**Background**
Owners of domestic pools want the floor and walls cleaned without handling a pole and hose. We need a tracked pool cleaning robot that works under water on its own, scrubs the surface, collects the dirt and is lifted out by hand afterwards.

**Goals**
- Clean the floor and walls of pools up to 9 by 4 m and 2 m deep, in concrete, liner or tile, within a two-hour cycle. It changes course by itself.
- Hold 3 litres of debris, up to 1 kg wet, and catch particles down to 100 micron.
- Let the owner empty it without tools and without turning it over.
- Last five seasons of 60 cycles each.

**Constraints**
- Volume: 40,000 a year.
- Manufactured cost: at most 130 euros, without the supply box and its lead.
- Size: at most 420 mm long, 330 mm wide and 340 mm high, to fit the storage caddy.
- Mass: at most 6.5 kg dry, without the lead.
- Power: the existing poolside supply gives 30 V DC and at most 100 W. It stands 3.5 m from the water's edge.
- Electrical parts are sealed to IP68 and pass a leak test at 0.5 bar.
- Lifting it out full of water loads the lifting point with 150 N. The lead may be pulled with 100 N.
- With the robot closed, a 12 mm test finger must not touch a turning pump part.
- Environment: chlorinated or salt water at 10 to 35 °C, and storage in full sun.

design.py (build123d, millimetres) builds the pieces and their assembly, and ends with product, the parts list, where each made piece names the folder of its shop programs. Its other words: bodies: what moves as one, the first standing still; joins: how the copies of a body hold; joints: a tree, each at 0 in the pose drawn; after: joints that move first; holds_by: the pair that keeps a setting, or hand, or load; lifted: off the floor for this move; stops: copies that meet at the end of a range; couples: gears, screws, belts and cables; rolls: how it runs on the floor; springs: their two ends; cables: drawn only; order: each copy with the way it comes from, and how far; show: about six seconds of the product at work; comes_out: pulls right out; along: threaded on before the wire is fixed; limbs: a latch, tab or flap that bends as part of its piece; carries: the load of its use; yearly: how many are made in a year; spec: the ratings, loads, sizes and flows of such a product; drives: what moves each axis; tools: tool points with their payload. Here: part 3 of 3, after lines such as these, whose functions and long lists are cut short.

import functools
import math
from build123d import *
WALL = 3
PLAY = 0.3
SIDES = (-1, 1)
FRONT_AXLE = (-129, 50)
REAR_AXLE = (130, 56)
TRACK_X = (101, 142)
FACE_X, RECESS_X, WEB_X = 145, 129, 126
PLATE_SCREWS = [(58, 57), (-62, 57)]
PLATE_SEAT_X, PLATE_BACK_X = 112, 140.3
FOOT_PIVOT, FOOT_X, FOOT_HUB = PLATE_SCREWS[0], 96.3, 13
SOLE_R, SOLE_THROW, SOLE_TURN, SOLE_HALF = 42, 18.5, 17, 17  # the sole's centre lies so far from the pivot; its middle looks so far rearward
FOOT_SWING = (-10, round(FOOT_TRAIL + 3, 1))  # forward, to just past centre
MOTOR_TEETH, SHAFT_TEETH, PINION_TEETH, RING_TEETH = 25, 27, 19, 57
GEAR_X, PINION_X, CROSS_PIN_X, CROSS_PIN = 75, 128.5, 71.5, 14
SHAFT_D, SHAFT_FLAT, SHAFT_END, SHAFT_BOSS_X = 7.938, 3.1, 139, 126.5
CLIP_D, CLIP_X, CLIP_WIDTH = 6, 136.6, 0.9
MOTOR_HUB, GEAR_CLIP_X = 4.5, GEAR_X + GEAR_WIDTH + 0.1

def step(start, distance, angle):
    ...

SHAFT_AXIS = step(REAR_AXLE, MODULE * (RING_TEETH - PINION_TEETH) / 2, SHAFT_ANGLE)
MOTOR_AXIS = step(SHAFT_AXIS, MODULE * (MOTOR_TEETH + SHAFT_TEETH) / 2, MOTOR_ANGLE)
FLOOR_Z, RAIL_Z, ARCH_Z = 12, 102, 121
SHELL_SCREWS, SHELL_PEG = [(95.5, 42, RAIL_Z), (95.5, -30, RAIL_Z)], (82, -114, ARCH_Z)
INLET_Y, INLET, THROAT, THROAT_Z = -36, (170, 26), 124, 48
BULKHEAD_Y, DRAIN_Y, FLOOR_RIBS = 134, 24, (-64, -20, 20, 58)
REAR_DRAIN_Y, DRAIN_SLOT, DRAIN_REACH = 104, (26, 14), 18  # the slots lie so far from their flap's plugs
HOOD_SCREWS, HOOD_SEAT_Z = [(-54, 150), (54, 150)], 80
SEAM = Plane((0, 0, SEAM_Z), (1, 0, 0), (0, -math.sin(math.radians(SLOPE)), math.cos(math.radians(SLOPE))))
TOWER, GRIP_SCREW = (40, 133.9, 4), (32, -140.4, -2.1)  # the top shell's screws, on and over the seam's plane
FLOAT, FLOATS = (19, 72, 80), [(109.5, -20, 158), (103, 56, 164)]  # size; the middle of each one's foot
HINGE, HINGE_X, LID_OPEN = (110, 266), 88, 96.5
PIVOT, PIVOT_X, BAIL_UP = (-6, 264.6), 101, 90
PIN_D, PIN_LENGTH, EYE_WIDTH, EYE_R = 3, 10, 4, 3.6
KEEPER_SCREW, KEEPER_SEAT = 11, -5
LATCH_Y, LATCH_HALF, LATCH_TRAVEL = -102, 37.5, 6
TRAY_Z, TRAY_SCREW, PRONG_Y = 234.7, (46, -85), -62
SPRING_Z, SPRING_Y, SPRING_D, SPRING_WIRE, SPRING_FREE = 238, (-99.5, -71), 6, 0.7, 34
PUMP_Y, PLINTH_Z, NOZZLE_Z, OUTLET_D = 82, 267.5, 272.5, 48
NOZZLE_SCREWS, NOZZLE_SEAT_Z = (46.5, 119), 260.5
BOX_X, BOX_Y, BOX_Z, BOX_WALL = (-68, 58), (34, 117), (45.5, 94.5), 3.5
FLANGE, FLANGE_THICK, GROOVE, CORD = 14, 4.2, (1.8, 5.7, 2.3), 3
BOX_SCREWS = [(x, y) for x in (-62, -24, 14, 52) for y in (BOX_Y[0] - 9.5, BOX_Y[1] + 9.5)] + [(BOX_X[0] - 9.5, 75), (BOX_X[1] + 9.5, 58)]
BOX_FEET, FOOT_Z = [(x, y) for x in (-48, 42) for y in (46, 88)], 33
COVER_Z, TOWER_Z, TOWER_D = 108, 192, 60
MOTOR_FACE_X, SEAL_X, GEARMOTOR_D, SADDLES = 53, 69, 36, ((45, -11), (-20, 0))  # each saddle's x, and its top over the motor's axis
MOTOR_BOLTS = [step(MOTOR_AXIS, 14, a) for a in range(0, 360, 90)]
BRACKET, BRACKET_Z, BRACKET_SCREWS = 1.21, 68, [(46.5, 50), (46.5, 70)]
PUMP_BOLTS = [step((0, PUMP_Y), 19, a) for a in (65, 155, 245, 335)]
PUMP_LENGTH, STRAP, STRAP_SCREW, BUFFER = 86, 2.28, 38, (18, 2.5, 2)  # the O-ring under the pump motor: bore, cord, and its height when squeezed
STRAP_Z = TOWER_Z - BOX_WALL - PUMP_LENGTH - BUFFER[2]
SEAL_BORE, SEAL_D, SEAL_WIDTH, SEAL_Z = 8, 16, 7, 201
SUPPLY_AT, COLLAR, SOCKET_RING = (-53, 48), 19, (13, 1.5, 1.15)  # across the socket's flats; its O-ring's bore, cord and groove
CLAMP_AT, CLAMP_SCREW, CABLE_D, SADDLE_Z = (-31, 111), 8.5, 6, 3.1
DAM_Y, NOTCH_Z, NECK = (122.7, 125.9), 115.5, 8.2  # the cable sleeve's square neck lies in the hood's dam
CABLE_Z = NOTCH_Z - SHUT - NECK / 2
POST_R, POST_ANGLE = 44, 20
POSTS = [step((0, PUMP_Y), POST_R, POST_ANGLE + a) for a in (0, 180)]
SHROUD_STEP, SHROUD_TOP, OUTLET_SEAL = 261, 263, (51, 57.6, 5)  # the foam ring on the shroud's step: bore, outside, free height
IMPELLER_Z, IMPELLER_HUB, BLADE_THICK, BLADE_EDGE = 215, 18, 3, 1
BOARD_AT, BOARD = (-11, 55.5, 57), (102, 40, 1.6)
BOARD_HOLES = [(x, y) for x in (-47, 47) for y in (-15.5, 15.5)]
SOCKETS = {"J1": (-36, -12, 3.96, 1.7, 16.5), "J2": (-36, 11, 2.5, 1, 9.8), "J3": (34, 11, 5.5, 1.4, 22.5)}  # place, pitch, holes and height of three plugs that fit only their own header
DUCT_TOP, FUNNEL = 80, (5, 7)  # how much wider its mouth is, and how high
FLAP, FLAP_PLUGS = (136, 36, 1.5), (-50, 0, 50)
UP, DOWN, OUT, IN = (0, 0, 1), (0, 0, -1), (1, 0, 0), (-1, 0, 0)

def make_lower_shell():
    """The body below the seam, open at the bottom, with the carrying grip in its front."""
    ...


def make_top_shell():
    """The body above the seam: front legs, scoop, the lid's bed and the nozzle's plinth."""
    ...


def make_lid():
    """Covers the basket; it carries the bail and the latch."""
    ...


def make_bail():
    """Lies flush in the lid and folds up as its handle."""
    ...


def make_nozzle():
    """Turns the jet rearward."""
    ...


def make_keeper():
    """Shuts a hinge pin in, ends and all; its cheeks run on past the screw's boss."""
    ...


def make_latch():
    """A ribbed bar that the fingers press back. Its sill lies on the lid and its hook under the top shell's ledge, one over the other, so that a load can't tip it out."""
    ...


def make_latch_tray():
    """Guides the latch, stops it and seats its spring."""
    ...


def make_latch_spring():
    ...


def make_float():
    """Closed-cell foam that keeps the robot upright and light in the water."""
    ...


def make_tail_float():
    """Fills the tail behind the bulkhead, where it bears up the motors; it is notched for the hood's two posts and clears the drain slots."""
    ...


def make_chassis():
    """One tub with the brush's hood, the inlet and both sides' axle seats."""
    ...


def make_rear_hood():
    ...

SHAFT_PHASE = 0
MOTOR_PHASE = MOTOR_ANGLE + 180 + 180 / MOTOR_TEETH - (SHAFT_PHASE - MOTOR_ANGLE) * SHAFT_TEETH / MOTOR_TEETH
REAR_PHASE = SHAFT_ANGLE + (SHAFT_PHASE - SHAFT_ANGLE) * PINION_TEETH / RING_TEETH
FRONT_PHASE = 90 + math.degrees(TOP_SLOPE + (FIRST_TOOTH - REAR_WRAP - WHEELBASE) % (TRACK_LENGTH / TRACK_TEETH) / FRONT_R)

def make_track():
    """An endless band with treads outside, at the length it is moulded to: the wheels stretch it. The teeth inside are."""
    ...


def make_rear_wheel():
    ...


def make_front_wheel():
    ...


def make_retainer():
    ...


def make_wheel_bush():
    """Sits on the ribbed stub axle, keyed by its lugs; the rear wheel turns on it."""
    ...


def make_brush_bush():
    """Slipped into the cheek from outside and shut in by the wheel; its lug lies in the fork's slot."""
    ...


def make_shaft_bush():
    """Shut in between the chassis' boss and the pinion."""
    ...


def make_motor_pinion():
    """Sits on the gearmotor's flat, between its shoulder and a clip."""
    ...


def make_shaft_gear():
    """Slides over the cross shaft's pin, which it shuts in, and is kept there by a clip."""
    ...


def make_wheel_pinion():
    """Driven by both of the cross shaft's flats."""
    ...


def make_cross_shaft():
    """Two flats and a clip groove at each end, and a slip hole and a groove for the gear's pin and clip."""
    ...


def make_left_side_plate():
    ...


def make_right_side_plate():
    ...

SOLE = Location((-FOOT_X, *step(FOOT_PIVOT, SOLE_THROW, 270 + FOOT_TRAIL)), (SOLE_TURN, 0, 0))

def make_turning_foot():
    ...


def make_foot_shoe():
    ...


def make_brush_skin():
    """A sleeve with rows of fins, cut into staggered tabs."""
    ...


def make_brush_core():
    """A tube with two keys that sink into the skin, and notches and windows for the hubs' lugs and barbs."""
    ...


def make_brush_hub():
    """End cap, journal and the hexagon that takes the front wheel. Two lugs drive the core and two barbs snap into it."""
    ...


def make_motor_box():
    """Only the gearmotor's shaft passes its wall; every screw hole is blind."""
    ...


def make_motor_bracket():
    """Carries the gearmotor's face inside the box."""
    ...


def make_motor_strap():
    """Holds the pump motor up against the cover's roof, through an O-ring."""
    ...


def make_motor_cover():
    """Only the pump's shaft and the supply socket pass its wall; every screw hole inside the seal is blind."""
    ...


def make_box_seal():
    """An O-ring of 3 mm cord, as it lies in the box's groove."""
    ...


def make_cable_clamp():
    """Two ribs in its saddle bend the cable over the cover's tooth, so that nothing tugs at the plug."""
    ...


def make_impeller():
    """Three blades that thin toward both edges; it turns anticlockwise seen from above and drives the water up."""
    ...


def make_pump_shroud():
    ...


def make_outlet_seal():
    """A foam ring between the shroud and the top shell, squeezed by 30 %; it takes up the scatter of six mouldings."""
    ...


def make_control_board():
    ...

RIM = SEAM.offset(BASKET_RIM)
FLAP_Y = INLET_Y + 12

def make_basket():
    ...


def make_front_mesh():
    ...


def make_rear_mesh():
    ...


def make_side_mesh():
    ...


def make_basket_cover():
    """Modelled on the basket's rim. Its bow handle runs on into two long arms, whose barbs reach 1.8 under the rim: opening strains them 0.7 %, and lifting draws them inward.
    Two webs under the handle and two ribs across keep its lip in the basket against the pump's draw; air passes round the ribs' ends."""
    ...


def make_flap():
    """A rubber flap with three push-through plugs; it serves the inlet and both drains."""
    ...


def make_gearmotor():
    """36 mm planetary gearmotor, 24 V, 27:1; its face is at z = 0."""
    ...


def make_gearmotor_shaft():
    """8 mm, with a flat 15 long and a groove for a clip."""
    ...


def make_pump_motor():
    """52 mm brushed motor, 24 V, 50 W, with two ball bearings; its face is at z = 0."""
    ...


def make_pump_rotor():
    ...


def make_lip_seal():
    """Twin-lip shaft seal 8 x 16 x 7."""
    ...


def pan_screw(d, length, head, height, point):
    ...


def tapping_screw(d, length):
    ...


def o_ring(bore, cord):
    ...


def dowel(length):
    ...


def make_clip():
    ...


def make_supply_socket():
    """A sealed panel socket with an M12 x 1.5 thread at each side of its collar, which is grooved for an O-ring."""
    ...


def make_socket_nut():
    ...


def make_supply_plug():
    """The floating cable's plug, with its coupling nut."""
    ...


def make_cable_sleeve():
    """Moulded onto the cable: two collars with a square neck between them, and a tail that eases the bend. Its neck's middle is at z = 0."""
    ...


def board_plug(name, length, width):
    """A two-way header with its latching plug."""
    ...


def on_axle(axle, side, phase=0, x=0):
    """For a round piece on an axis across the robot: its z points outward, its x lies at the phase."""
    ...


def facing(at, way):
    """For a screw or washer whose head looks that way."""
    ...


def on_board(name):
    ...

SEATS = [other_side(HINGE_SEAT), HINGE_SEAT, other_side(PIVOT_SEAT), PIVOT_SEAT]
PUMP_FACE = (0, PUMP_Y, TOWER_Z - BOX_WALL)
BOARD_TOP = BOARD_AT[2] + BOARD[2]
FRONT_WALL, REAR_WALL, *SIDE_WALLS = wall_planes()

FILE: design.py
SHORT_SCREWS = [*[seat * facing((0, KEEPER_SCREW, KEEPER_SEAT - 2.5), DOWN) for seat in SEATS],  # 1 to 4: keepers
                *[facing((s * TRAY_SCREW[0], TRAY_SCREW[1], TRAY_Z - 2.4), DOWN) for s in SIDES],  # 5, 6: latch tray
                *[facing((0, y, NOZZLE_SEAT_Z - 2), DOWN) for y in NOZZLE_SCREWS],  # 7, 8: nozzle
                *[facing((CLAMP_AT[0] + s * CLAMP_SCREW, CLAMP_AT[1], COVER_Z + 2.6), UP) for s in SIDES],  # 9, 10: cable clamp
                *[facing((BOARD_AT[0] + u, BOARD_AT[1] + v, BOARD_TOP), UP) for u, v in BOARD_HOLES],  # 11 to 14: board
                *[SEAM.location * facing((s * GRIP_SCREW[0], GRIP_SCREW[1], GRIP_SCREW[2] - 2), DOWN) for s in SIDES],  # 15, 16: top shell
                *[facing((*at, BRACKET_Z + BRACKET), UP) for at in BRACKET_SCREWS],  # 17, 18: gearmotor's bracket
                *[facing((s * STRAP_SCREW, PUMP_Y, STRAP_Z - STRAP), DOWN) for s in SIDES]]  # 19, 20: pump motor's strap
CASE_SCREWS = [*[facing((*at, BOX_Z[1] + 3.6), UP) for at in BOX_SCREWS],  # 1 to 10: motor cover
               *[facing((*at, TOWER_Z + 3), UP) for at in POSTS],  # 11, 12: shroud
               *[facing((*at, FOOT_Z - WALL), DOWN) for at in BOX_FEET],  # 13 to 16: motor block
               *[facing((*at, HOOD_SEAT_Z - WALL), DOWN) for at in HOOD_SCREWS],  # 17, 18: rear hood
               *[facing((s * x, y, z - WALL), DOWN) for s in SIDES for x, y, z in SHELL_SCREWS],  # 19 to 22: lower shell
               *[SEAM.location * facing((s * TOWER[0], TOWER[1], TOWER[2] - 2), DOWN) for s in SIDES],  # 23, 24: top shell
               *[facing((s * (PLATE_SEAT_X + 2.1), y, z), (s, 0, 0)) for s in SIDES for y, z in PLATE_SCREWS]]  # 25 to 28: side plates
AXLE_ENDS = [(axle, s, x) for axle, x in ((REAR_AXLE, RECESS_X + PLAY), (FRONT_AXLE, RECESS_X)) for s in SIDES]

if __name__ == "__main__":
    track, rear_wheel, front_wheel, keeper, foam, flap = make_track(), make_rear_wheel(), make_front_wheel(), make_keeper(), make_float(), make_flap()
    retainer, wheel_bush, brush_bush, shaft_bush, pinion, hub = make_retainer(), make_wheel_bush(), make_brush_bush(), make_shaft_bush(), make_wheel_pinion(), make_brush_hub()
    side_mesh, seal, clip, pin = make_side_mesh(), make_lip_seal(), make_clip(), dowel(PIN_LENGTH)
    short_screw, case_screw, axle_screw = tapping_screw(2.9, 9.5), tapping_screw(3.5, 13), tapping_screw(4.2, 19)
    m3_screw = pan_screw(3, 8, 5.6, 2.4, 0.4)
    assembly = Compound(children=[
        Location() * make_chassis(),  # Chassis-1
        Location() * make_rear_hood(),  # Rear hood-1
        Location() * make_lower_shell(),  # Lower shell-1
        Location() * make_top_shell(),  # Top shell-1
        Location() * make_nozzle(),  # Nozzle-1
        Location() * make_lid(),  # Lid-1
        Location() * make_bail(),  # Bail-1
        Location() * make_latch(),  # Latch-1
        Location() * make_latch_tray(),  # Latch tray-1
        facing((0, SPRING_Y[0], SPRING_Z), (0, 1, 0)) * make_latch_spring(),  # Latch spring-1
        *[seat * keeper for seat in SEATS],  # Keeper
        *[seat * facing((-PIN_LENGTH / 2, 0, 0), OUT) * pin for seat in SEATS],  # Hinge pin
        *[Location((s * x, y, z)) * foam for x, y, z in FLOATS for s in SIDES],  # Float
        Location() * make_tail_float(),  # Tail float-1
        *[Location((s * sum(TRACK_X) / 2, 0, 0)) * track for s in SIDES],  # Track
        *[on_axle(REAR_AXLE, s, REAR_PHASE) * rear_wheel for s in SIDES],  # Rear wheel
        *[on_axle(FRONT_AXLE, s, FRONT_PHASE) * front_wheel for s in SIDES],  # Front wheel
        *[on_axle(REAR_AXLE, s) * wheel_bush for s in SIDES],  # Wheel bush
        *[on_axle(FRONT_AXLE, s, 270) * brush_bush for s in SIDES],  # Brush bush
        *[on_axle(axle, s, 0, x) * retainer for axle, s, x in AXLE_ENDS],  # Retainer
        *[on_axle(axle, s, 0, x + 2.5) * axle_screw for axle, s, x in AXLE_ENDS],  # Axle screw
        Location() * make_left_side_plate(),  # Left side plate-1
        Location() * make_right_side_plate(),  # Right side plate-1
        Location() * make_turning_foot(),  # Turning foot-1
        SOLE * make_foot_shoe(),  # Foot shoe-1
        on_axle(FRONT_AXLE, 1, 123.75) * make_brush_skin(),  # Brush skin-1
        on_axle(FRONT_AXLE, 1, FRONT_PHASE) * make_brush_core(),  # Brush core-1
        *[on_axle(FRONT_AXLE, s, FRONT_PHASE) * hub for s in SIDES],  # Brush hub
        on_axle(SHAFT_AXIS, 1, SHAFT_PHASE) * make_cross_shaft(),  # Cross shaft-1
        on_axle(SHAFT_AXIS, 1, SHAFT_PHASE, GEAR_X) * make_shaft_gear(),  # Shaft gear-1

        facing((CROSS_PIN_X, SHAFT_AXIS[0] - CROSS_PIN / 2, SHAFT_AXIS[1]), (0, 1, 0)) * dowel(CROSS_PIN),  # Gear pin-1
        *[on_axle(SHAFT_AXIS, s, 0, SHAFT_BOSS_X) * shaft_bush for s in SIDES],  # Shaft bush
        *[on_axle(SHAFT_AXIS, s, SHAFT_PHASE, PINION_X) * pinion for s in SIDES],  # Wheel pinion
        *[on_axle(SHAFT_AXIS, s, SHAFT_PHASE, CLIP_X + 0.1) * clip for s in SIDES],  # Clip
        on_axle(MOTOR_AXIS, 1, MOTOR_PHASE, GEAR_CLIP_X + 0.1) * clip,  # Clip-3
        on_axle(SHAFT_AXIS, 1, 270, GEAR_CLIP_X + 0.1) * clip,  # Clip-4
        Location() * make_motor_box(),  # Motor box-1
        Location() * make_motor_cover(),  # Motor cover-1
        Location((0, 0, BOX_Z[1] - GROOVE[2] / 2)) * make_box_seal(),  # Box seal-1
        on_axle(MOTOR_AXIS, 1, 0, MOTOR_FACE_X) * make_gearmotor(),  # Gearmotor-1
        on_axle(MOTOR_AXIS, 1, MOTOR_PHASE, MOTOR_FACE_X) * make_gearmotor_shaft(),  # Gearmotor shaft-1
        Location() * make_motor_bracket(),  # Motor bracket-1
        on_axle(MOTOR_AXIS, 1, MOTOR_PHASE, GEAR_X) * make_motor_pinion(),  # Motor pinion-1
        Location(PUMP_FACE) * make_pump_motor(),  # Pump motor-1
        Location(PUMP_FACE) * make_pump_rotor(),  # Pump rotor-1
        Location((0, PUMP_Y, STRAP_Z - STRAP)) * make_motor_strap(),  # Motor strap-1
        Location((0, PUMP_Y, STRAP_Z + BUFFER[2] / 2)) * o_ring(*BUFFER[:2]),  # Motor buffer-1
        facing((SEAL_X - SEAL_WIDTH, *MOTOR_AXIS), OUT) * seal,  # Lip seal-1
        facing((0, PUMP_Y, SEAL_Z - SEAL_WIDTH), UP) * seal,  # Lip seal-2
        Location((0, PUMP_Y, IMPELLER_Z)) * make_impeller(),  # Impeller-1
        Location((0, PUMP_Y, 0), (0, 0, POST_ANGLE)) * make_pump_shroud(),  # Pump shroud-1
        Location((0, PUMP_Y, (SHROUD_STEP + PLINTH_Z - WALL) / 2)) * make_outlet_seal(),  # Outlet seal-1
        Location(BOARD_AT) * make_control_board(),  # Control board-1
        Location(on_board("J1")) * board_plug("J1", 7.9, 8.5),  # Plug-1
        Location(on_board("J2")) * board_plug("J2", 7.4, 5.8),  # Track plug-1
        Location(on_board("J3")) * board_plug("J3", 9.6, 5.4),  # Pump plug-1
        Location((*SUPPLY_AT, COVER_Z)) * make_supply_socket(),  # Supply socket-1
        Location((*SUPPLY_AT, COVER_Z + SOCKET_RING[2] / 2)) * o_ring(*SOCKET_RING[:2]),  # Socket seal-1
        Location((*SUPPLY_AT, COVER_Z - BOX_WALL - 4)) * make_socket_nut(),  # Socket nut-1
        Location((*SUPPLY_AT, COVER_Z)) * make_supply_plug(),  # Supply plug-1
        Location((*CLAMP_AT, COVER_Z)) * make_cable_clamp(),  # Cable clamp-1
        Plane((CLAMP_AT[0], sum(DAM_Y) / 2, CABLE_Z), OUT, (0, 1, 0)).location * make_cable_sleeve(),  # Cable sleeve-1
        *[facing((MOTOR_FACE_X + BRACKET, *at), OUT) * m3_screw for at in MOTOR_BOLTS],  # Screw M3
        facing((0, PUMP_Y, IMPELLER_Z + IMPELLER_HUB), UP) * m3_screw,  # Screw M3-5
        Location() * make_basket(),  # Basket-1
        RIM.location * make_basket_cover(),  # Basket cover-1
        FRONT_WALL.location * make_front_mesh(),  # Front mesh-1
        REAR_WALL.location * make_rear_mesh(),  # Rear mesh-1
        *[wall.location * side_mesh for wall in SIDE_WALLS],  # Side mesh
        Location((0, FLAP_Y, DUCT_TOP)) * flap,  # Flap-1
        Location((0, DRAIN_Y, FLOOR_Z), (0, 180, 0)) * flap,  # Flap-2
        Location((0, REAR_DRAIN_Y, FLOOR_Z), (180, 0, 0)) * flap,  # Flap-3
        *[place * short_screw for place in SHORT_SCREWS],  # Short screw
        *[place * case_screw for place in CASE_SCREWS],  # Case screw
    ])


# The product

def made(material, finish, **more):
    return {"material": material, "finish": finish, **more}


def bought(name, finish="stainless steel", **more):
    return {"bought": name, "finish": finish, **more}


def copies(name, first, last=None):
    return [f"{name}-{k}" for k in range(first, (last or first) + 1)]


def put(names, way=None, travel=60, **more):
    return {"put": [names] if isinstance(names, str) else names, **({"from": list(way), "travel": travel} if way else {}), **more}


def tapped(d, pitch, places, depth):
    return [{"male": False, "d": d, "pitch": pitch, "from": [x, y, z], "to": [x, y, z - depth]} for x, y, z in places]


GREY, LIGHT, BLACK, WHITE = "#6b6562 plastic", "#b9b9bb plastic", "#1c1c1e plastic", "#e8e6e0 plastic"
GEARMOTOR = "geared DC motor 36 mm 24 V 8 W, 27:1, 100 rpm, 0.5 N m, stainless D-shaft with clip groove"
PUMP_MOTOR = "DC motor 52 mm 24 V 50 W, 2850 rpm, 0.17 N m, ball bearings, stainless shaft"
# Gears and bushes run in the pool's water, so none is of nylon, which would swell and bind
PIECES = {
    "Chassis": made("PP-GF30", BLACK), "Rear hood": made("PP-GF30", BLACK),
    "Lower shell": made("ASA", GREY), "Top shell": made("ASA", GREY), "Lid": made("ASA", GREY), "Bail": made("ASA", LIGHT), "Nozzle": made("ASA", "#a3a1a1 plastic"),
    "Latch": made("acetal (POM)", BLACK), "Latch tray": made("ABS", BLACK), "Latch spring": made("stainless steel 304", "stainless steel"), "Keeper": made("acetal (POM)", BLACK),
    "Float": made("foam", "white foam"), "Tail float": made("foam", "black foam"),
    "Outlet seal": made("foam", "black foam"), "Turning foot": made("acetal (POM)", BLACK), "Foot shoe": made("rubber EPDM", "black rubber"),
    "Motor bracket": made("galvanised steel DX51D", "zinc steel"), "Motor strap": made("galvanised steel DX51D", "zinc steel"),
    "Track": made("TPU", "black rubber"),
    "Rear wheel": made("acetal (POM)", BLACK), "Front wheel": made("acetal (POM)", BLACK), "Retainer": made("PP-GF30", BLACK),
    "Wheel bush": made("HDPE", WHITE), "Brush bush": made("HDPE", BLACK), "Shaft bush": made("acetal (POM)", WHITE),
    "Left side plate": made("ASA", "#c6c6c8 plastic"), "Right side plate": made("ASA", "#c6c6c8 plastic"),
    "Brush skin": made("TPE", "#a9a9a9 rubber"), "Brush core": made("PP-GF30", BLACK), "Brush hub": made("acetal (POM)", BLACK),
    "Cross shaft": made("stainless steel 316", "stainless steel"), "Shaft gear": made("acetal (POM)", WHITE), "Motor pinion": made("acetal (POM)", WHITE), "Wheel pinion": made("acetal (POM)", WHITE),
    "Motor box": made("PP-GF30", BLACK), "Motor cover": made("PP-GF30", BLACK), "Cable clamp": made("acetal (POM)", BLACK),
    "Impeller": made("PP-GF30", BLACK), "Pump shroud": made("PP-GF30", BLACK), "Control board": made("FR4", "green"),
    "Basket": made("PP", "#8e9094 plastic"), "Basket cover": made("PP", "#8e9094 plastic"), "Flap": made("rubber EPDM", "black rubber"),
    **{name: made("fabric", "white fabric") for name in ("Front mesh", "Rear mesh", "Side mesh")},
}
PIECES = {name: {"folder": name.lower().replace(" ", "_"), **piece} for name, piece in PIECES.items()} | {
    "Gearmotor": bought(GEARMOTOR, "zinc steel", grams=385, threads=tapped(3, 0.5, [(*step((0, 0), 14, a), 0) for a in (0, 90, 180, 270)], 8)),
    "Gearmotor shaft": bought(GEARMOTOR, grams=15),
    "Pump motor": bought(PUMP_MOTOR, "zinc steel", grams=480, threads=tapped(4, 0.7, [(x, y - PUMP_Y, 0) for x, y in PUMP_BOLTS], 8)),
    "Pump rotor": bought(PUMP_MOTOR, grams=270, threads=tapped(3, 0.5, [(0, 0, IMPELLER_Z + IMPELLER_HUB - 3.2 - PUMP_FACE[2])], 10)),
    "Lip seal": bought("twin-lip shaft seal 8 x 16 x 7, NBR, stainless spring", "black rubber", material="rubber NBR", grams=2),
    "Box seal": bought("O-ring 134 x 3, EPDM", "black rubber", material="rubber EPDM", grams=4),
    "Supply socket": bought("DC power inlet socket, two-pole, IP68, 30 V 5 A, M12 x 1.5, hexagon collar 19", "black plastic", material="PBT-GF30", grams=7,
                            threads=[{"male": True, "d": 12, "pitch": 1.5, "from": [0, 0, z0], "to": [0, 0, z1]} for z0, z1 in ((0, -8), (3.5, 12))]),
    "Supply plug": bought("DC power plug, two-pole, IP68, 30 V 5 A, on its 16.5 m floating supply cable with a sealed in-line swivel", "black plastic", material="PBT-GF30", grams=8, threads=tapped(12, 1.5, [(0, 0, 12.5)], 9)),
    "Cable sleeve": bought("strain relief sleeve for a 6 mm cable, moulded on by the cable's maker", "black rubber", material="TPU", grams=2),
    "Socket nut": bought("lock nut M12 x 1.5, brass, nickel-plated", "nickel", material="brass C360", grams=3, threads=tapped(12, 1.5, [(0, 0, 4)], 4)),
    "Socket seal": bought("ORING 13x1.5", "black rubber", material="rubber EPDM"), "Motor buffer": bought("ORING 18x2.5", "black rubber", material="rubber EPDM"),
    "Plug": bought("JST VH two-way header and plug, 10 A", "white plastic", material="PA6", grams=2),
    "Track plug": bought("JST XH two-way header and plug, 3 A", "white plastic", material="PA6", grams=1),
    "Pump plug": bought("Molex Mini-Fit Jr two-way header and plug, 9 A", "white plastic", material="PA6", grams=3),
    "Hinge pin": bought("ISO2338 3x10"), "Gear pin": bought("ISO2338 3x14"), "Clip": bought("DIN6799 6"),
    "Short screw": bought("TAPPING 2.9x9.5"), "Case screw": bought("TAPPING 3.5x13"), "Axle screw": bought("TAPPING 4.2x19"),
    "Screw M3": bought("ISO7045 M3x8"),  # with a locking patch; all screws, pins and clips are A4 stainless
}

REAR = (0, 1, 0)
BELOW_SEAM = tuple(-SEAM.z_dir)


def side_steps(k, way):
    """One side's running gear: k is 1 on the right and 2 on the left. The track goes on with the rear wheel, and the front wheel's ramp then stretches it."""
    side = ("Right", "Left")[k - 1]
    return [{"group": f"{side} track", "steps": [put(f"Rear wheel-{k}"), put(f"Track-{k}", [-v for v in way], 50)]},
            put(f"Wheel pinion-{k}", way, 20), put(f"Clip-{k}", (0, -1, 0), 12), put([f"Wheel bush-{k}", f"Brush bush-{k}"], way, 45), put(f"@{side} track", way, 60),
            put(f"Front wheel-{k}", way, 60), put([f"Retainer-{k}", f"Retainer-{k + 2}"], way, 25), put([f"Axle screw-{k}", f"Axle screw-{k + 2}"], way, 40),
            put(f"{side} side plate-1", way, 45), put(copies("Case screw", 23 + 2 * k, 24 + 2 * k), way, 50)]


def wire(d, colour, *points):
    return {"d": d, "finish": colour, "through": [["frame", list(at), list(way)] for at, way in points]}


def socket(name, pole):
    x, y, z = on_board(name)
    return x + pole * SOCKETS[name][2] / 2, y, z + SOCKETS[name][4]


POLES = ((-1, "red plastic"), (1, "black plastic"))
PLUGS, MESHES = ["Plug-1", "Track plug-1", "Pump plug-1"], ["Front mesh-1", "Rear mesh-1", *copies("Side mesh", 1, 2)]
product = {
    "name": "Tracked pool cleaning robot",
    "yearly": 40000,
    "pieces": PIECES,
    "bodies": {
        "frame": ["Chassis-1"],
        "motor output": ["Gearmotor shaft-1", "Motor pinion-1", "Clip-3"],
        "cross shaft": ["Cross shaft-1", "Shaft gear-1", "Gear pin-1", *copies("Wheel pinion", 1, 2), *copies("Clip", 1, 2), "Clip-4"],
        "right rear wheel": ["Rear wheel-1"],
        "left rear wheel": ["Rear wheel-2"],
        "brush": ["Brush core-1", "Brush skin-1", *copies("Brush hub", 1, 2), *copies("Front wheel", 1, 2), *copies("Retainer", 3, 4), *copies("Axle screw", 3, 4)],
        "impeller": ["Pump rotor-1", "Impeller-1", "Screw M3-5"],
        "turning foot": ["Turning foot-1", "Foot shoe-1"],
        "lid": ["Lid-1", "Latch tray-1", "Latch spring-1", *copies("Keeper", 3, 4), *copies("Hinge pin", 3, 4), *copies("Short screw", 3, 6)],
        "bail": ["Bail-1"],
        "latch": ["Latch-1"],
        "basket": ["Basket-1", "Basket cover-1", *MESHES, "Flap-1"],
    },
    "joins": [
        ["Brush skin-1", "Brush core-1", "press"], ["Foot shoe-1", "Turning foot-1", "snap"],
        ["Lip seal-1", "Motor box-1", "press"], ["Lip seal-2", "Motor cover-1", "press"],
        *[[hub, "Brush core-1", "snap"] for hub in copies("Brush hub", 1, 2)],
        *[[plug, "Control board-1", "solder"] for plug in PLUGS],
        *[["Basket-1", mesh, "overmould"] for mesh in MESHES],
        ["Basket cover-1", "Basket-1", "snap"], ["Flap-1", "Basket-1", "snap"], *[[flap, "Chassis-1", "snap"] for flap in copies("Flap", 2, 3)],
    ],
    "joints": [
        {"name": "traction", "type": "hinge", "on": "frame", "moves": "motor output", "at": [GEAR_X, *MOTOR_AXIS], "axis": [-1, 0, 0]},
        {"name": "cross shaft", "type": "hinge", "on": "frame", "moves": "cross shaft", "at": [0, *SHAFT_AXIS], "axis": [1, 0, 0]},
        {"name": "right rear wheel", "type": "hinge", "on": "frame", "moves": "right rear wheel", "at": [-WEB_X, *REAR_AXLE], "axis": [1, 0, 0]},
        {"name": "left rear wheel", "type": "hinge", "on": "frame", "moves": "left rear wheel", "at": [WEB_X, *REAR_AXLE], "axis": [1, 0, 0]},
        {"name": "brush", "type": "hinge", "on": "frame", "moves": "brush", "at": [0, *FRONT_AXLE], "axis": [1, 0, 0]},
        {"name": "pump", "type": "hinge", "on": "frame", "moves": "impeller", "at": [0, PUMP_Y, IMPELLER_Z], "axis": [0, 0, 1]},
        # The turning foot rests on the floor by its weight, and the floor moves it between its stops
        {"name": "turning foot", "type": "hinge", "on": "frame", "moves": "turning foot", "at": [-FOOT_X, *FOOT_PIVOT], "axis": [-1, 0, 0], "range": list(FOOT_SWING), "holds_by": "load", "lifted": True},
        # Shut, the lid is held by its latch and holds the basket down; open, it leans on its stop. The bail falls back by itself.
        {"name": "lid", "type": "hinge", "on": "frame", "moves": "lid", "at": [0, *HINGE], "axis": [-1, 0, 0], "range": [0, LID_OPEN], "after": {"latch": LATCH_TRAVEL}, "holds_by": "hand"},
        {"name": "bail", "type": "hinge", "on": "lid", "moves": "bail", "at": [0, *PIVOT], "axis": [-1, 0, 0], "range": [0, BAIL_UP], "holds_by": "hand"},
        {"name": "latch", "type": "slide", "on": "lid", "moves": "latch", "at": [0, LATCH_Y, SPRING_Z], "axis": [0, 1, 0], "range": [0, LATCH_TRAVEL]},
        {"name": "basket", "type": "slide", "on": "frame", "moves": "basket", "at": [0, INLET_Y, DUCT_TOP], "axis": [0, 0, 1], "range": [0, 250], "after": {"lid": LID_OPEN}, "comes_out": True, "holds_by": "hand"},
    ],
    "stops": [{"joint": "latch", "at": 0, "between": ["Latch-1", "Lid-1"]}, {"joint": "latch", "at": LATCH_TRAVEL, "between": ["Latch-1", "Latch tray-1"]},
              {"joint": "lid", "at": LID_OPEN, "between": ["Lid-1", "Top shell-1"]}, {"joint": "bail", "at": BAIL_UP, "between": ["Bail-1", "Lid-1"]},
              *[{"joint": "turning foot", "at": end, "between": ["Turning foot-1", "Chassis-1"]} for end in FOOT_SWING]],
    "couples": [
        {"follows": "cross shaft", "drive": "traction", "ratio": MOTOR_TEETH / SHAFT_TEETH, "between": ["Shaft gear-1", "Motor pinion-1"]},
        {"follows": "right rear wheel", "drive": "cross shaft", "ratio": PINION_TEETH / RING_TEETH, "between": ["Rear wheel-1", "Wheel pinion-1"]},
        {"follows": "left rear wheel", "drive": "cross shaft", "ratio": PINION_TEETH / RING_TEETH, "between": ["Rear wheel-2", "Wheel pinion-2"]},
        {"follows": "brush", "drive": "right rear wheel", "between": ["Front wheel-1", "Rear wheel-1"], "belt": "Track-1"},
        {"follows": "brush", "drive": "left rear wheel", "between": ["Front wheel-2", "Rear wheel-2"], "belt": "Track-2"},
    ],
    "rolls": {"along": [0, -1, 0], "wheels": [["brush", "Brush skin-1"]], "driven_by": "brush"},
    "springs": [{"copy": "Latch spring-1", "from": ["latch", [0, SPRING_Y[0], SPRING_Z]], "to": ["lid", [0, SPRING_Y[1], SPRING_Z]]}],
    "limbs": [{"name": name, "of": copy, "box": [[-70, -32, -0.1], [70, -5, 2]], "at": [0, y + 5 * tip, z + way * FLAP[2] / 2], "axis": [way * tip, 0, 0], "range": [0, swing]}
              for name, copy, y, z, tip, way, swing in (("inlet flap", "Flap-1", FLAP_Y, DUCT_TOP, -1, 1, 60), ("drain flap", "Flap-2", DRAIN_Y, FLOOR_Z, -1, -1, 20),
                                                        ("rear drain flap", "Flap-3", REAR_DRAIN_Y, FLOOR_Z, 1, -1, 20))],
    # The gearmotor's 100 rpm become 31 at the rear wheels: 0.16 m/s and 1.6 N m. The pump moves 13 m3/h at 0.14 N m. Both peaks are the board's current limits.
    # Both tracks turn together. To change course the controller slows the pump and reverses onto the turning foot, for as long as the turn needs
    "drives": [{"joint": "traction", "by": ["Gearmotor-1", "Gearmotor shaft-1"], "rated": 0.5, "peak": 1, "speed": 600},
               {"joint": "pump", "by": ["Pump motor-1", "Pump rotor-1"], "rated": 0.17, "peak": 0.2, "speed": 17100}],
    "tools": [{"on": "Basket-1", "at": [0, -35, 110], "payload_kg": 1}],  # a full basket of wet leaves and sand, estimated
    # Supply: 30 V DC, 3.3 A, by the floating cable, its plug and the socket to J1. The poolside box, whose stop button cuts the rail, is left out; the 16.5 m cable ends at the tail
    # The robot always turns the same way, so the cable is bought with a two-pole slip-ring swivel, 1.2 m from the tail
    # 30 V rail, 2.4 A behind a 5 A fuse: pump motor 2.4 A (ramped up, cut off at 3.4 A) from MOSFET Q1 by J3; gearmotor 0.5 A (limited to 1 A, cut off after 2 s over 0.7 A) from H-bridge U3 by J2; both pulsed to 24 V, and held to 3.5 A together; the gearmotor gives way first, so that a jammed pump still reaches its cut-off.
    # 3.3 V rail, 15 mA, from U1: controller U2, which reads both motors' shunts (out of water, jam) and accelerometer U4 (pitch and roll: wall, step, upset). No brakes, encoders or fans.
    # The leads of J1 and J3 have a loop, so that they are plugged with the cover beside the box; it folds in over the board.
    "cables": [
        wire(CABLE_D, "grey rubber", ((*SUPPLY_AT, COVER_Z + 18), UP), ((*SUPPLY_AT, COVER_Z + 28), UP), ((-60, 65, COVER_Z + 46), (-0.4, 0.9, 0)), ((-62, 80, COVER_Z + 26), (0.2, 0.2, -1)),
             ((CLAMP_AT[0] - 8, CLAMP_AT[1] - 16, CABLE_Z + 3), (0.7, 0.7, -0.2)), ((CLAMP_AT[0], CLAMP_AT[1] - 4, CABLE_Z), REAR), ((CLAMP_AT[0], 156, CABLE_Z), REAR)),
        *[wire(1.8, colour, (socket("J1", pole), UP), ((-36, 40 - 1.2 * pole, 85), OUT), ((20, 40 - 1.2 * pole, 85), OUT), ((29 + 1.2 * pole, 48, 87), REAR), ((20, 55 + 1.2 * pole, 89), IN),
               ((-40, 50 + 1.2 * pole, 90), IN), ((SUPPLY_AT[0], SUPPLY_AT[1] + 1.2 * pole, COVER_Z - 8), UP)) for pole, colour in POLES],
        *[wire(1.6, colour, (socket("J2", pole), UP), ((-50 + 3 * pole, 78, 80 + 3 * pole), (-0.3, 1, 0)), ((MOTOR_FACE_X - 86, MOTOR_AXIS[0], MOTOR_AXIS[1] + 12 * pole), OUT)) for pole, colour in POLES],
        *[wire(1.8, colour, (socket("J3", pole), UP), ((14, 61 + 1.2 * pole, 90), IN), ((-4, 61 + 1.2 * pole, 74), (-1, 0, -0.4)), ((-28, 61 + 1.2 * pole, 74), IN), ((-36 - 1.2 * pole, 68, 77), REAR),
               ((-26, 73 - 1.2 * pole, 80), OUT), ((10 * pole - 10, 70, 84), OUT), ((10 * pole, PUMP_Y - 17, PUMP_FACE[2] - 91), UP)) for pole, colour in POLES],
    ],
    "order": [
        {"group": "socket", "steps": [put("Supply socket-1"), put("Socket seal-1", DOWN, 15)]},
        {"group": "motor cover", "steps": [
            put("Motor cover-1"), put("Lip seal-2", UP, 20), put("@socket", UP, 20), put("Socket nut-1", DOWN, 20), put(["Pump motor-1", "Pump rotor-1"], DOWN, 150),
            put("Motor buffer-1", DOWN, 15), put("Motor strap-1", DOWN, 15), put(copies("Short screw", 19, 20), DOWN, 20), put("Impeller-1", UP, 25), put("Screw M3-5", UP, 20)]},
        {"group": "board", "steps": [put("Control board-1"), put(PLUGS, UP, 10)]},
        {"group": "gearmotor", "steps": [put(["Gearmotor-1", "Gearmotor shaft-1"]), put("Motor bracket-1", OUT, 40), put(copies("Screw M3", 1, 4), OUT, 15)]},
        {"group": "motor block", "steps": [
            put("Motor box-1"), put("Lip seal-1", OUT, 15), put("@gearmotor", path=[[-29, 0, 0], [0, 0, 60]]), put(copies("Short screw", 17, 18), UP, 40),
            put("@board", UP, 60), put(copies("Short screw", 11, 14), UP, 50), put("Motor pinion-1", OUT, 20), put("Clip-3", (0, *step((0, 0), -1, MOTOR_PHASE)), 10),
            put("Box seal-1", UP, 10), put("@motor cover", UP, 70), put(copies("Case screw", 1, 10), UP, 25)]},
        {"group": "brush", "steps": [put("Brush core-1"), put("Brush skin-1", OUT, 180), put("Brush hub-1", IN, 15), put("Brush hub-2", OUT, 15)]},
        {"group": "foot", "steps": [put("Turning foot-1"), put("Foot shoe-1", (0, *step((0, 0), 1, 270 + SOLE_TURN)), 10)]},
        {"group": "basket", "steps": [  # the meshes come from the core's side, and are in place when the basket leaves its mould
            put("Basket-1"), *[put(mesh, path=[[*way, 0], [0, 0, 190]]) for mesh, way in zip(MESHES, ((0, 6), (0, -3), (-3, 0), (3, 0)))],
            put("Flap-1", UP, 150), put("Basket cover-1", SEAM.z_dir, 20)]},
        {"group": "lid", "steps": [
            put("Lid-1"), put("Bail-1", UP, 25), put("Hinge pin-3", path=[[7.3, 0, 0], [0, 0, -30]]), put("Hinge pin-4", path=[[-7.3, 0, 0], [0, 0, -30]]),
            put(copies("Keeper", 3, 4), DOWN, 20), put(copies("Short screw", 3, 4), DOWN, 20)]},
        {"group": "top", "steps": [
            put("Top shell-1"), put("Nozzle-1", UP, 20), put(copies("Short screw", 7, 8), DOWN, 20), put("@lid", turn={"at": [0, *HINGE], "axis": [-1, 0, 0], "angle": 12}, path=[[0, -30, 0], [0, 0, 70]]),
            put("Hinge pin-1", path=[[13, 0, 0], [0, 0, -30]]), put("Hinge pin-2", path=[[-13, 0, 0], [0, 0, -30]]),
            put(copies("Keeper", 1, 2), BELOW_SEAM, 20), put(copies("Short screw", 1, 2), BELOW_SEAM, 20),
            put("Latch-1", path=[[0, 8.5, 0], [0, 0, -60]]), put("Latch spring-1", path=[[0, 8, 0], [0, 0, -40]]), put("Latch tray-1", DOWN, 30), put(copies("Short screw", 5, 6), DOWN, 20)]},
        {"group": "body", "steps": [
            put("Lower shell-1"), put(copies("Float", 1, 4), UP, 100), put("@basket", UP, 220), put("@top", SEAM.z_dir, 130),
            put(copies("Case screw", 23, 24), BELOW_SEAM, 90), put(copies("Short screw", 15, 16), BELOW_SEAM, 90)]},
        put("Chassis-1"), put(copies("Flap", 2, 3), DOWN, 15), put("Shaft bush-1", IN, 15), put("Shaft bush-2", OUT, 15),
        put("Shaft gear-1", UP, 100), put("Cross shaft-1", OUT, 280), put("Gear pin-1", path=[[0, -16, 0], [0, 0, 90]], aside={"Shaft gear-1": [4, 0, 0]}), put("Clip-4", UP, 90),
        put("@motor block", UP, 110), put(copies("Case screw", 13, 16), DOWN, 40), put("Tail float-1", UP, 100), put("Rear hood-1", UP, 50), put(copies("Case screw", 17, 18), DOWN, 90),
        put(["Supply plug-1", "Cable sleeve-1"], UP, 20), put("Cable clamp-1", UP, 15), put(copies("Short screw", 9, 10), UP, 20),
        put("Pump shroud-1", UP, 60), put(copies("Case screw", 11, 12), UP, 80), put("Outlet seal-1", UP, 10),
        put("@body", UP, 250), put(copies("Case screw", 19, 22), DOWN, 125), put("@brush", DOWN, 100), put("@foot", IN, 30),
        *side_steps(1, IN), *side_steps(2, OUT),
    ],
    "show": [
        {"move": {"traction": 900, "pump": 3600, "inlet flap": 50}, "seconds": 2.2, "steady": True},
        {"move": {"traction": 0, "pump": 6120, "inlet flap": 0, "turning foot": FOOT_SWING[1]}, "seconds": 1.6, "steady": True},
        {"move": {"latch": LATCH_TRAVEL, "bail": 50, "turning foot": 0}, "seconds": 0.5}, {"move": {"lid": LID_OPEN, "bail": 0}, "seconds": 1}, {"move": {"basket": 200}, "seconds": 1.2},
    ],
    "carries": [{"on": ["Basket-1"], "newtons": 10}],
    "spec": {"size": [290, 370, 300], "grams": 5500, "volts": 30, "watts": 100, "ip": 68,
             "loads": [{"joint": "traction", "newton_metres": 1}, {"in": "Motor box-1", "bar": 0.5},
                       *[{"on": pin, "newtons": 75, "way": list(UP)} for pin in copies("Hinge pin", 3, 4)],  # lifted by the bail, full of water
                       {"on": "Cable sleeve-1", "newtons": 100, "way": list(REAR)}],
             "flows": [{"of": "water", "bar": 0.05, "in": [0, INLET_Y, FLOOR_Z + 3], "out": [0, PUMP_Y + 10, NOZZLE_Z + 8], "open": {"inlet flap": 60}}]},
}
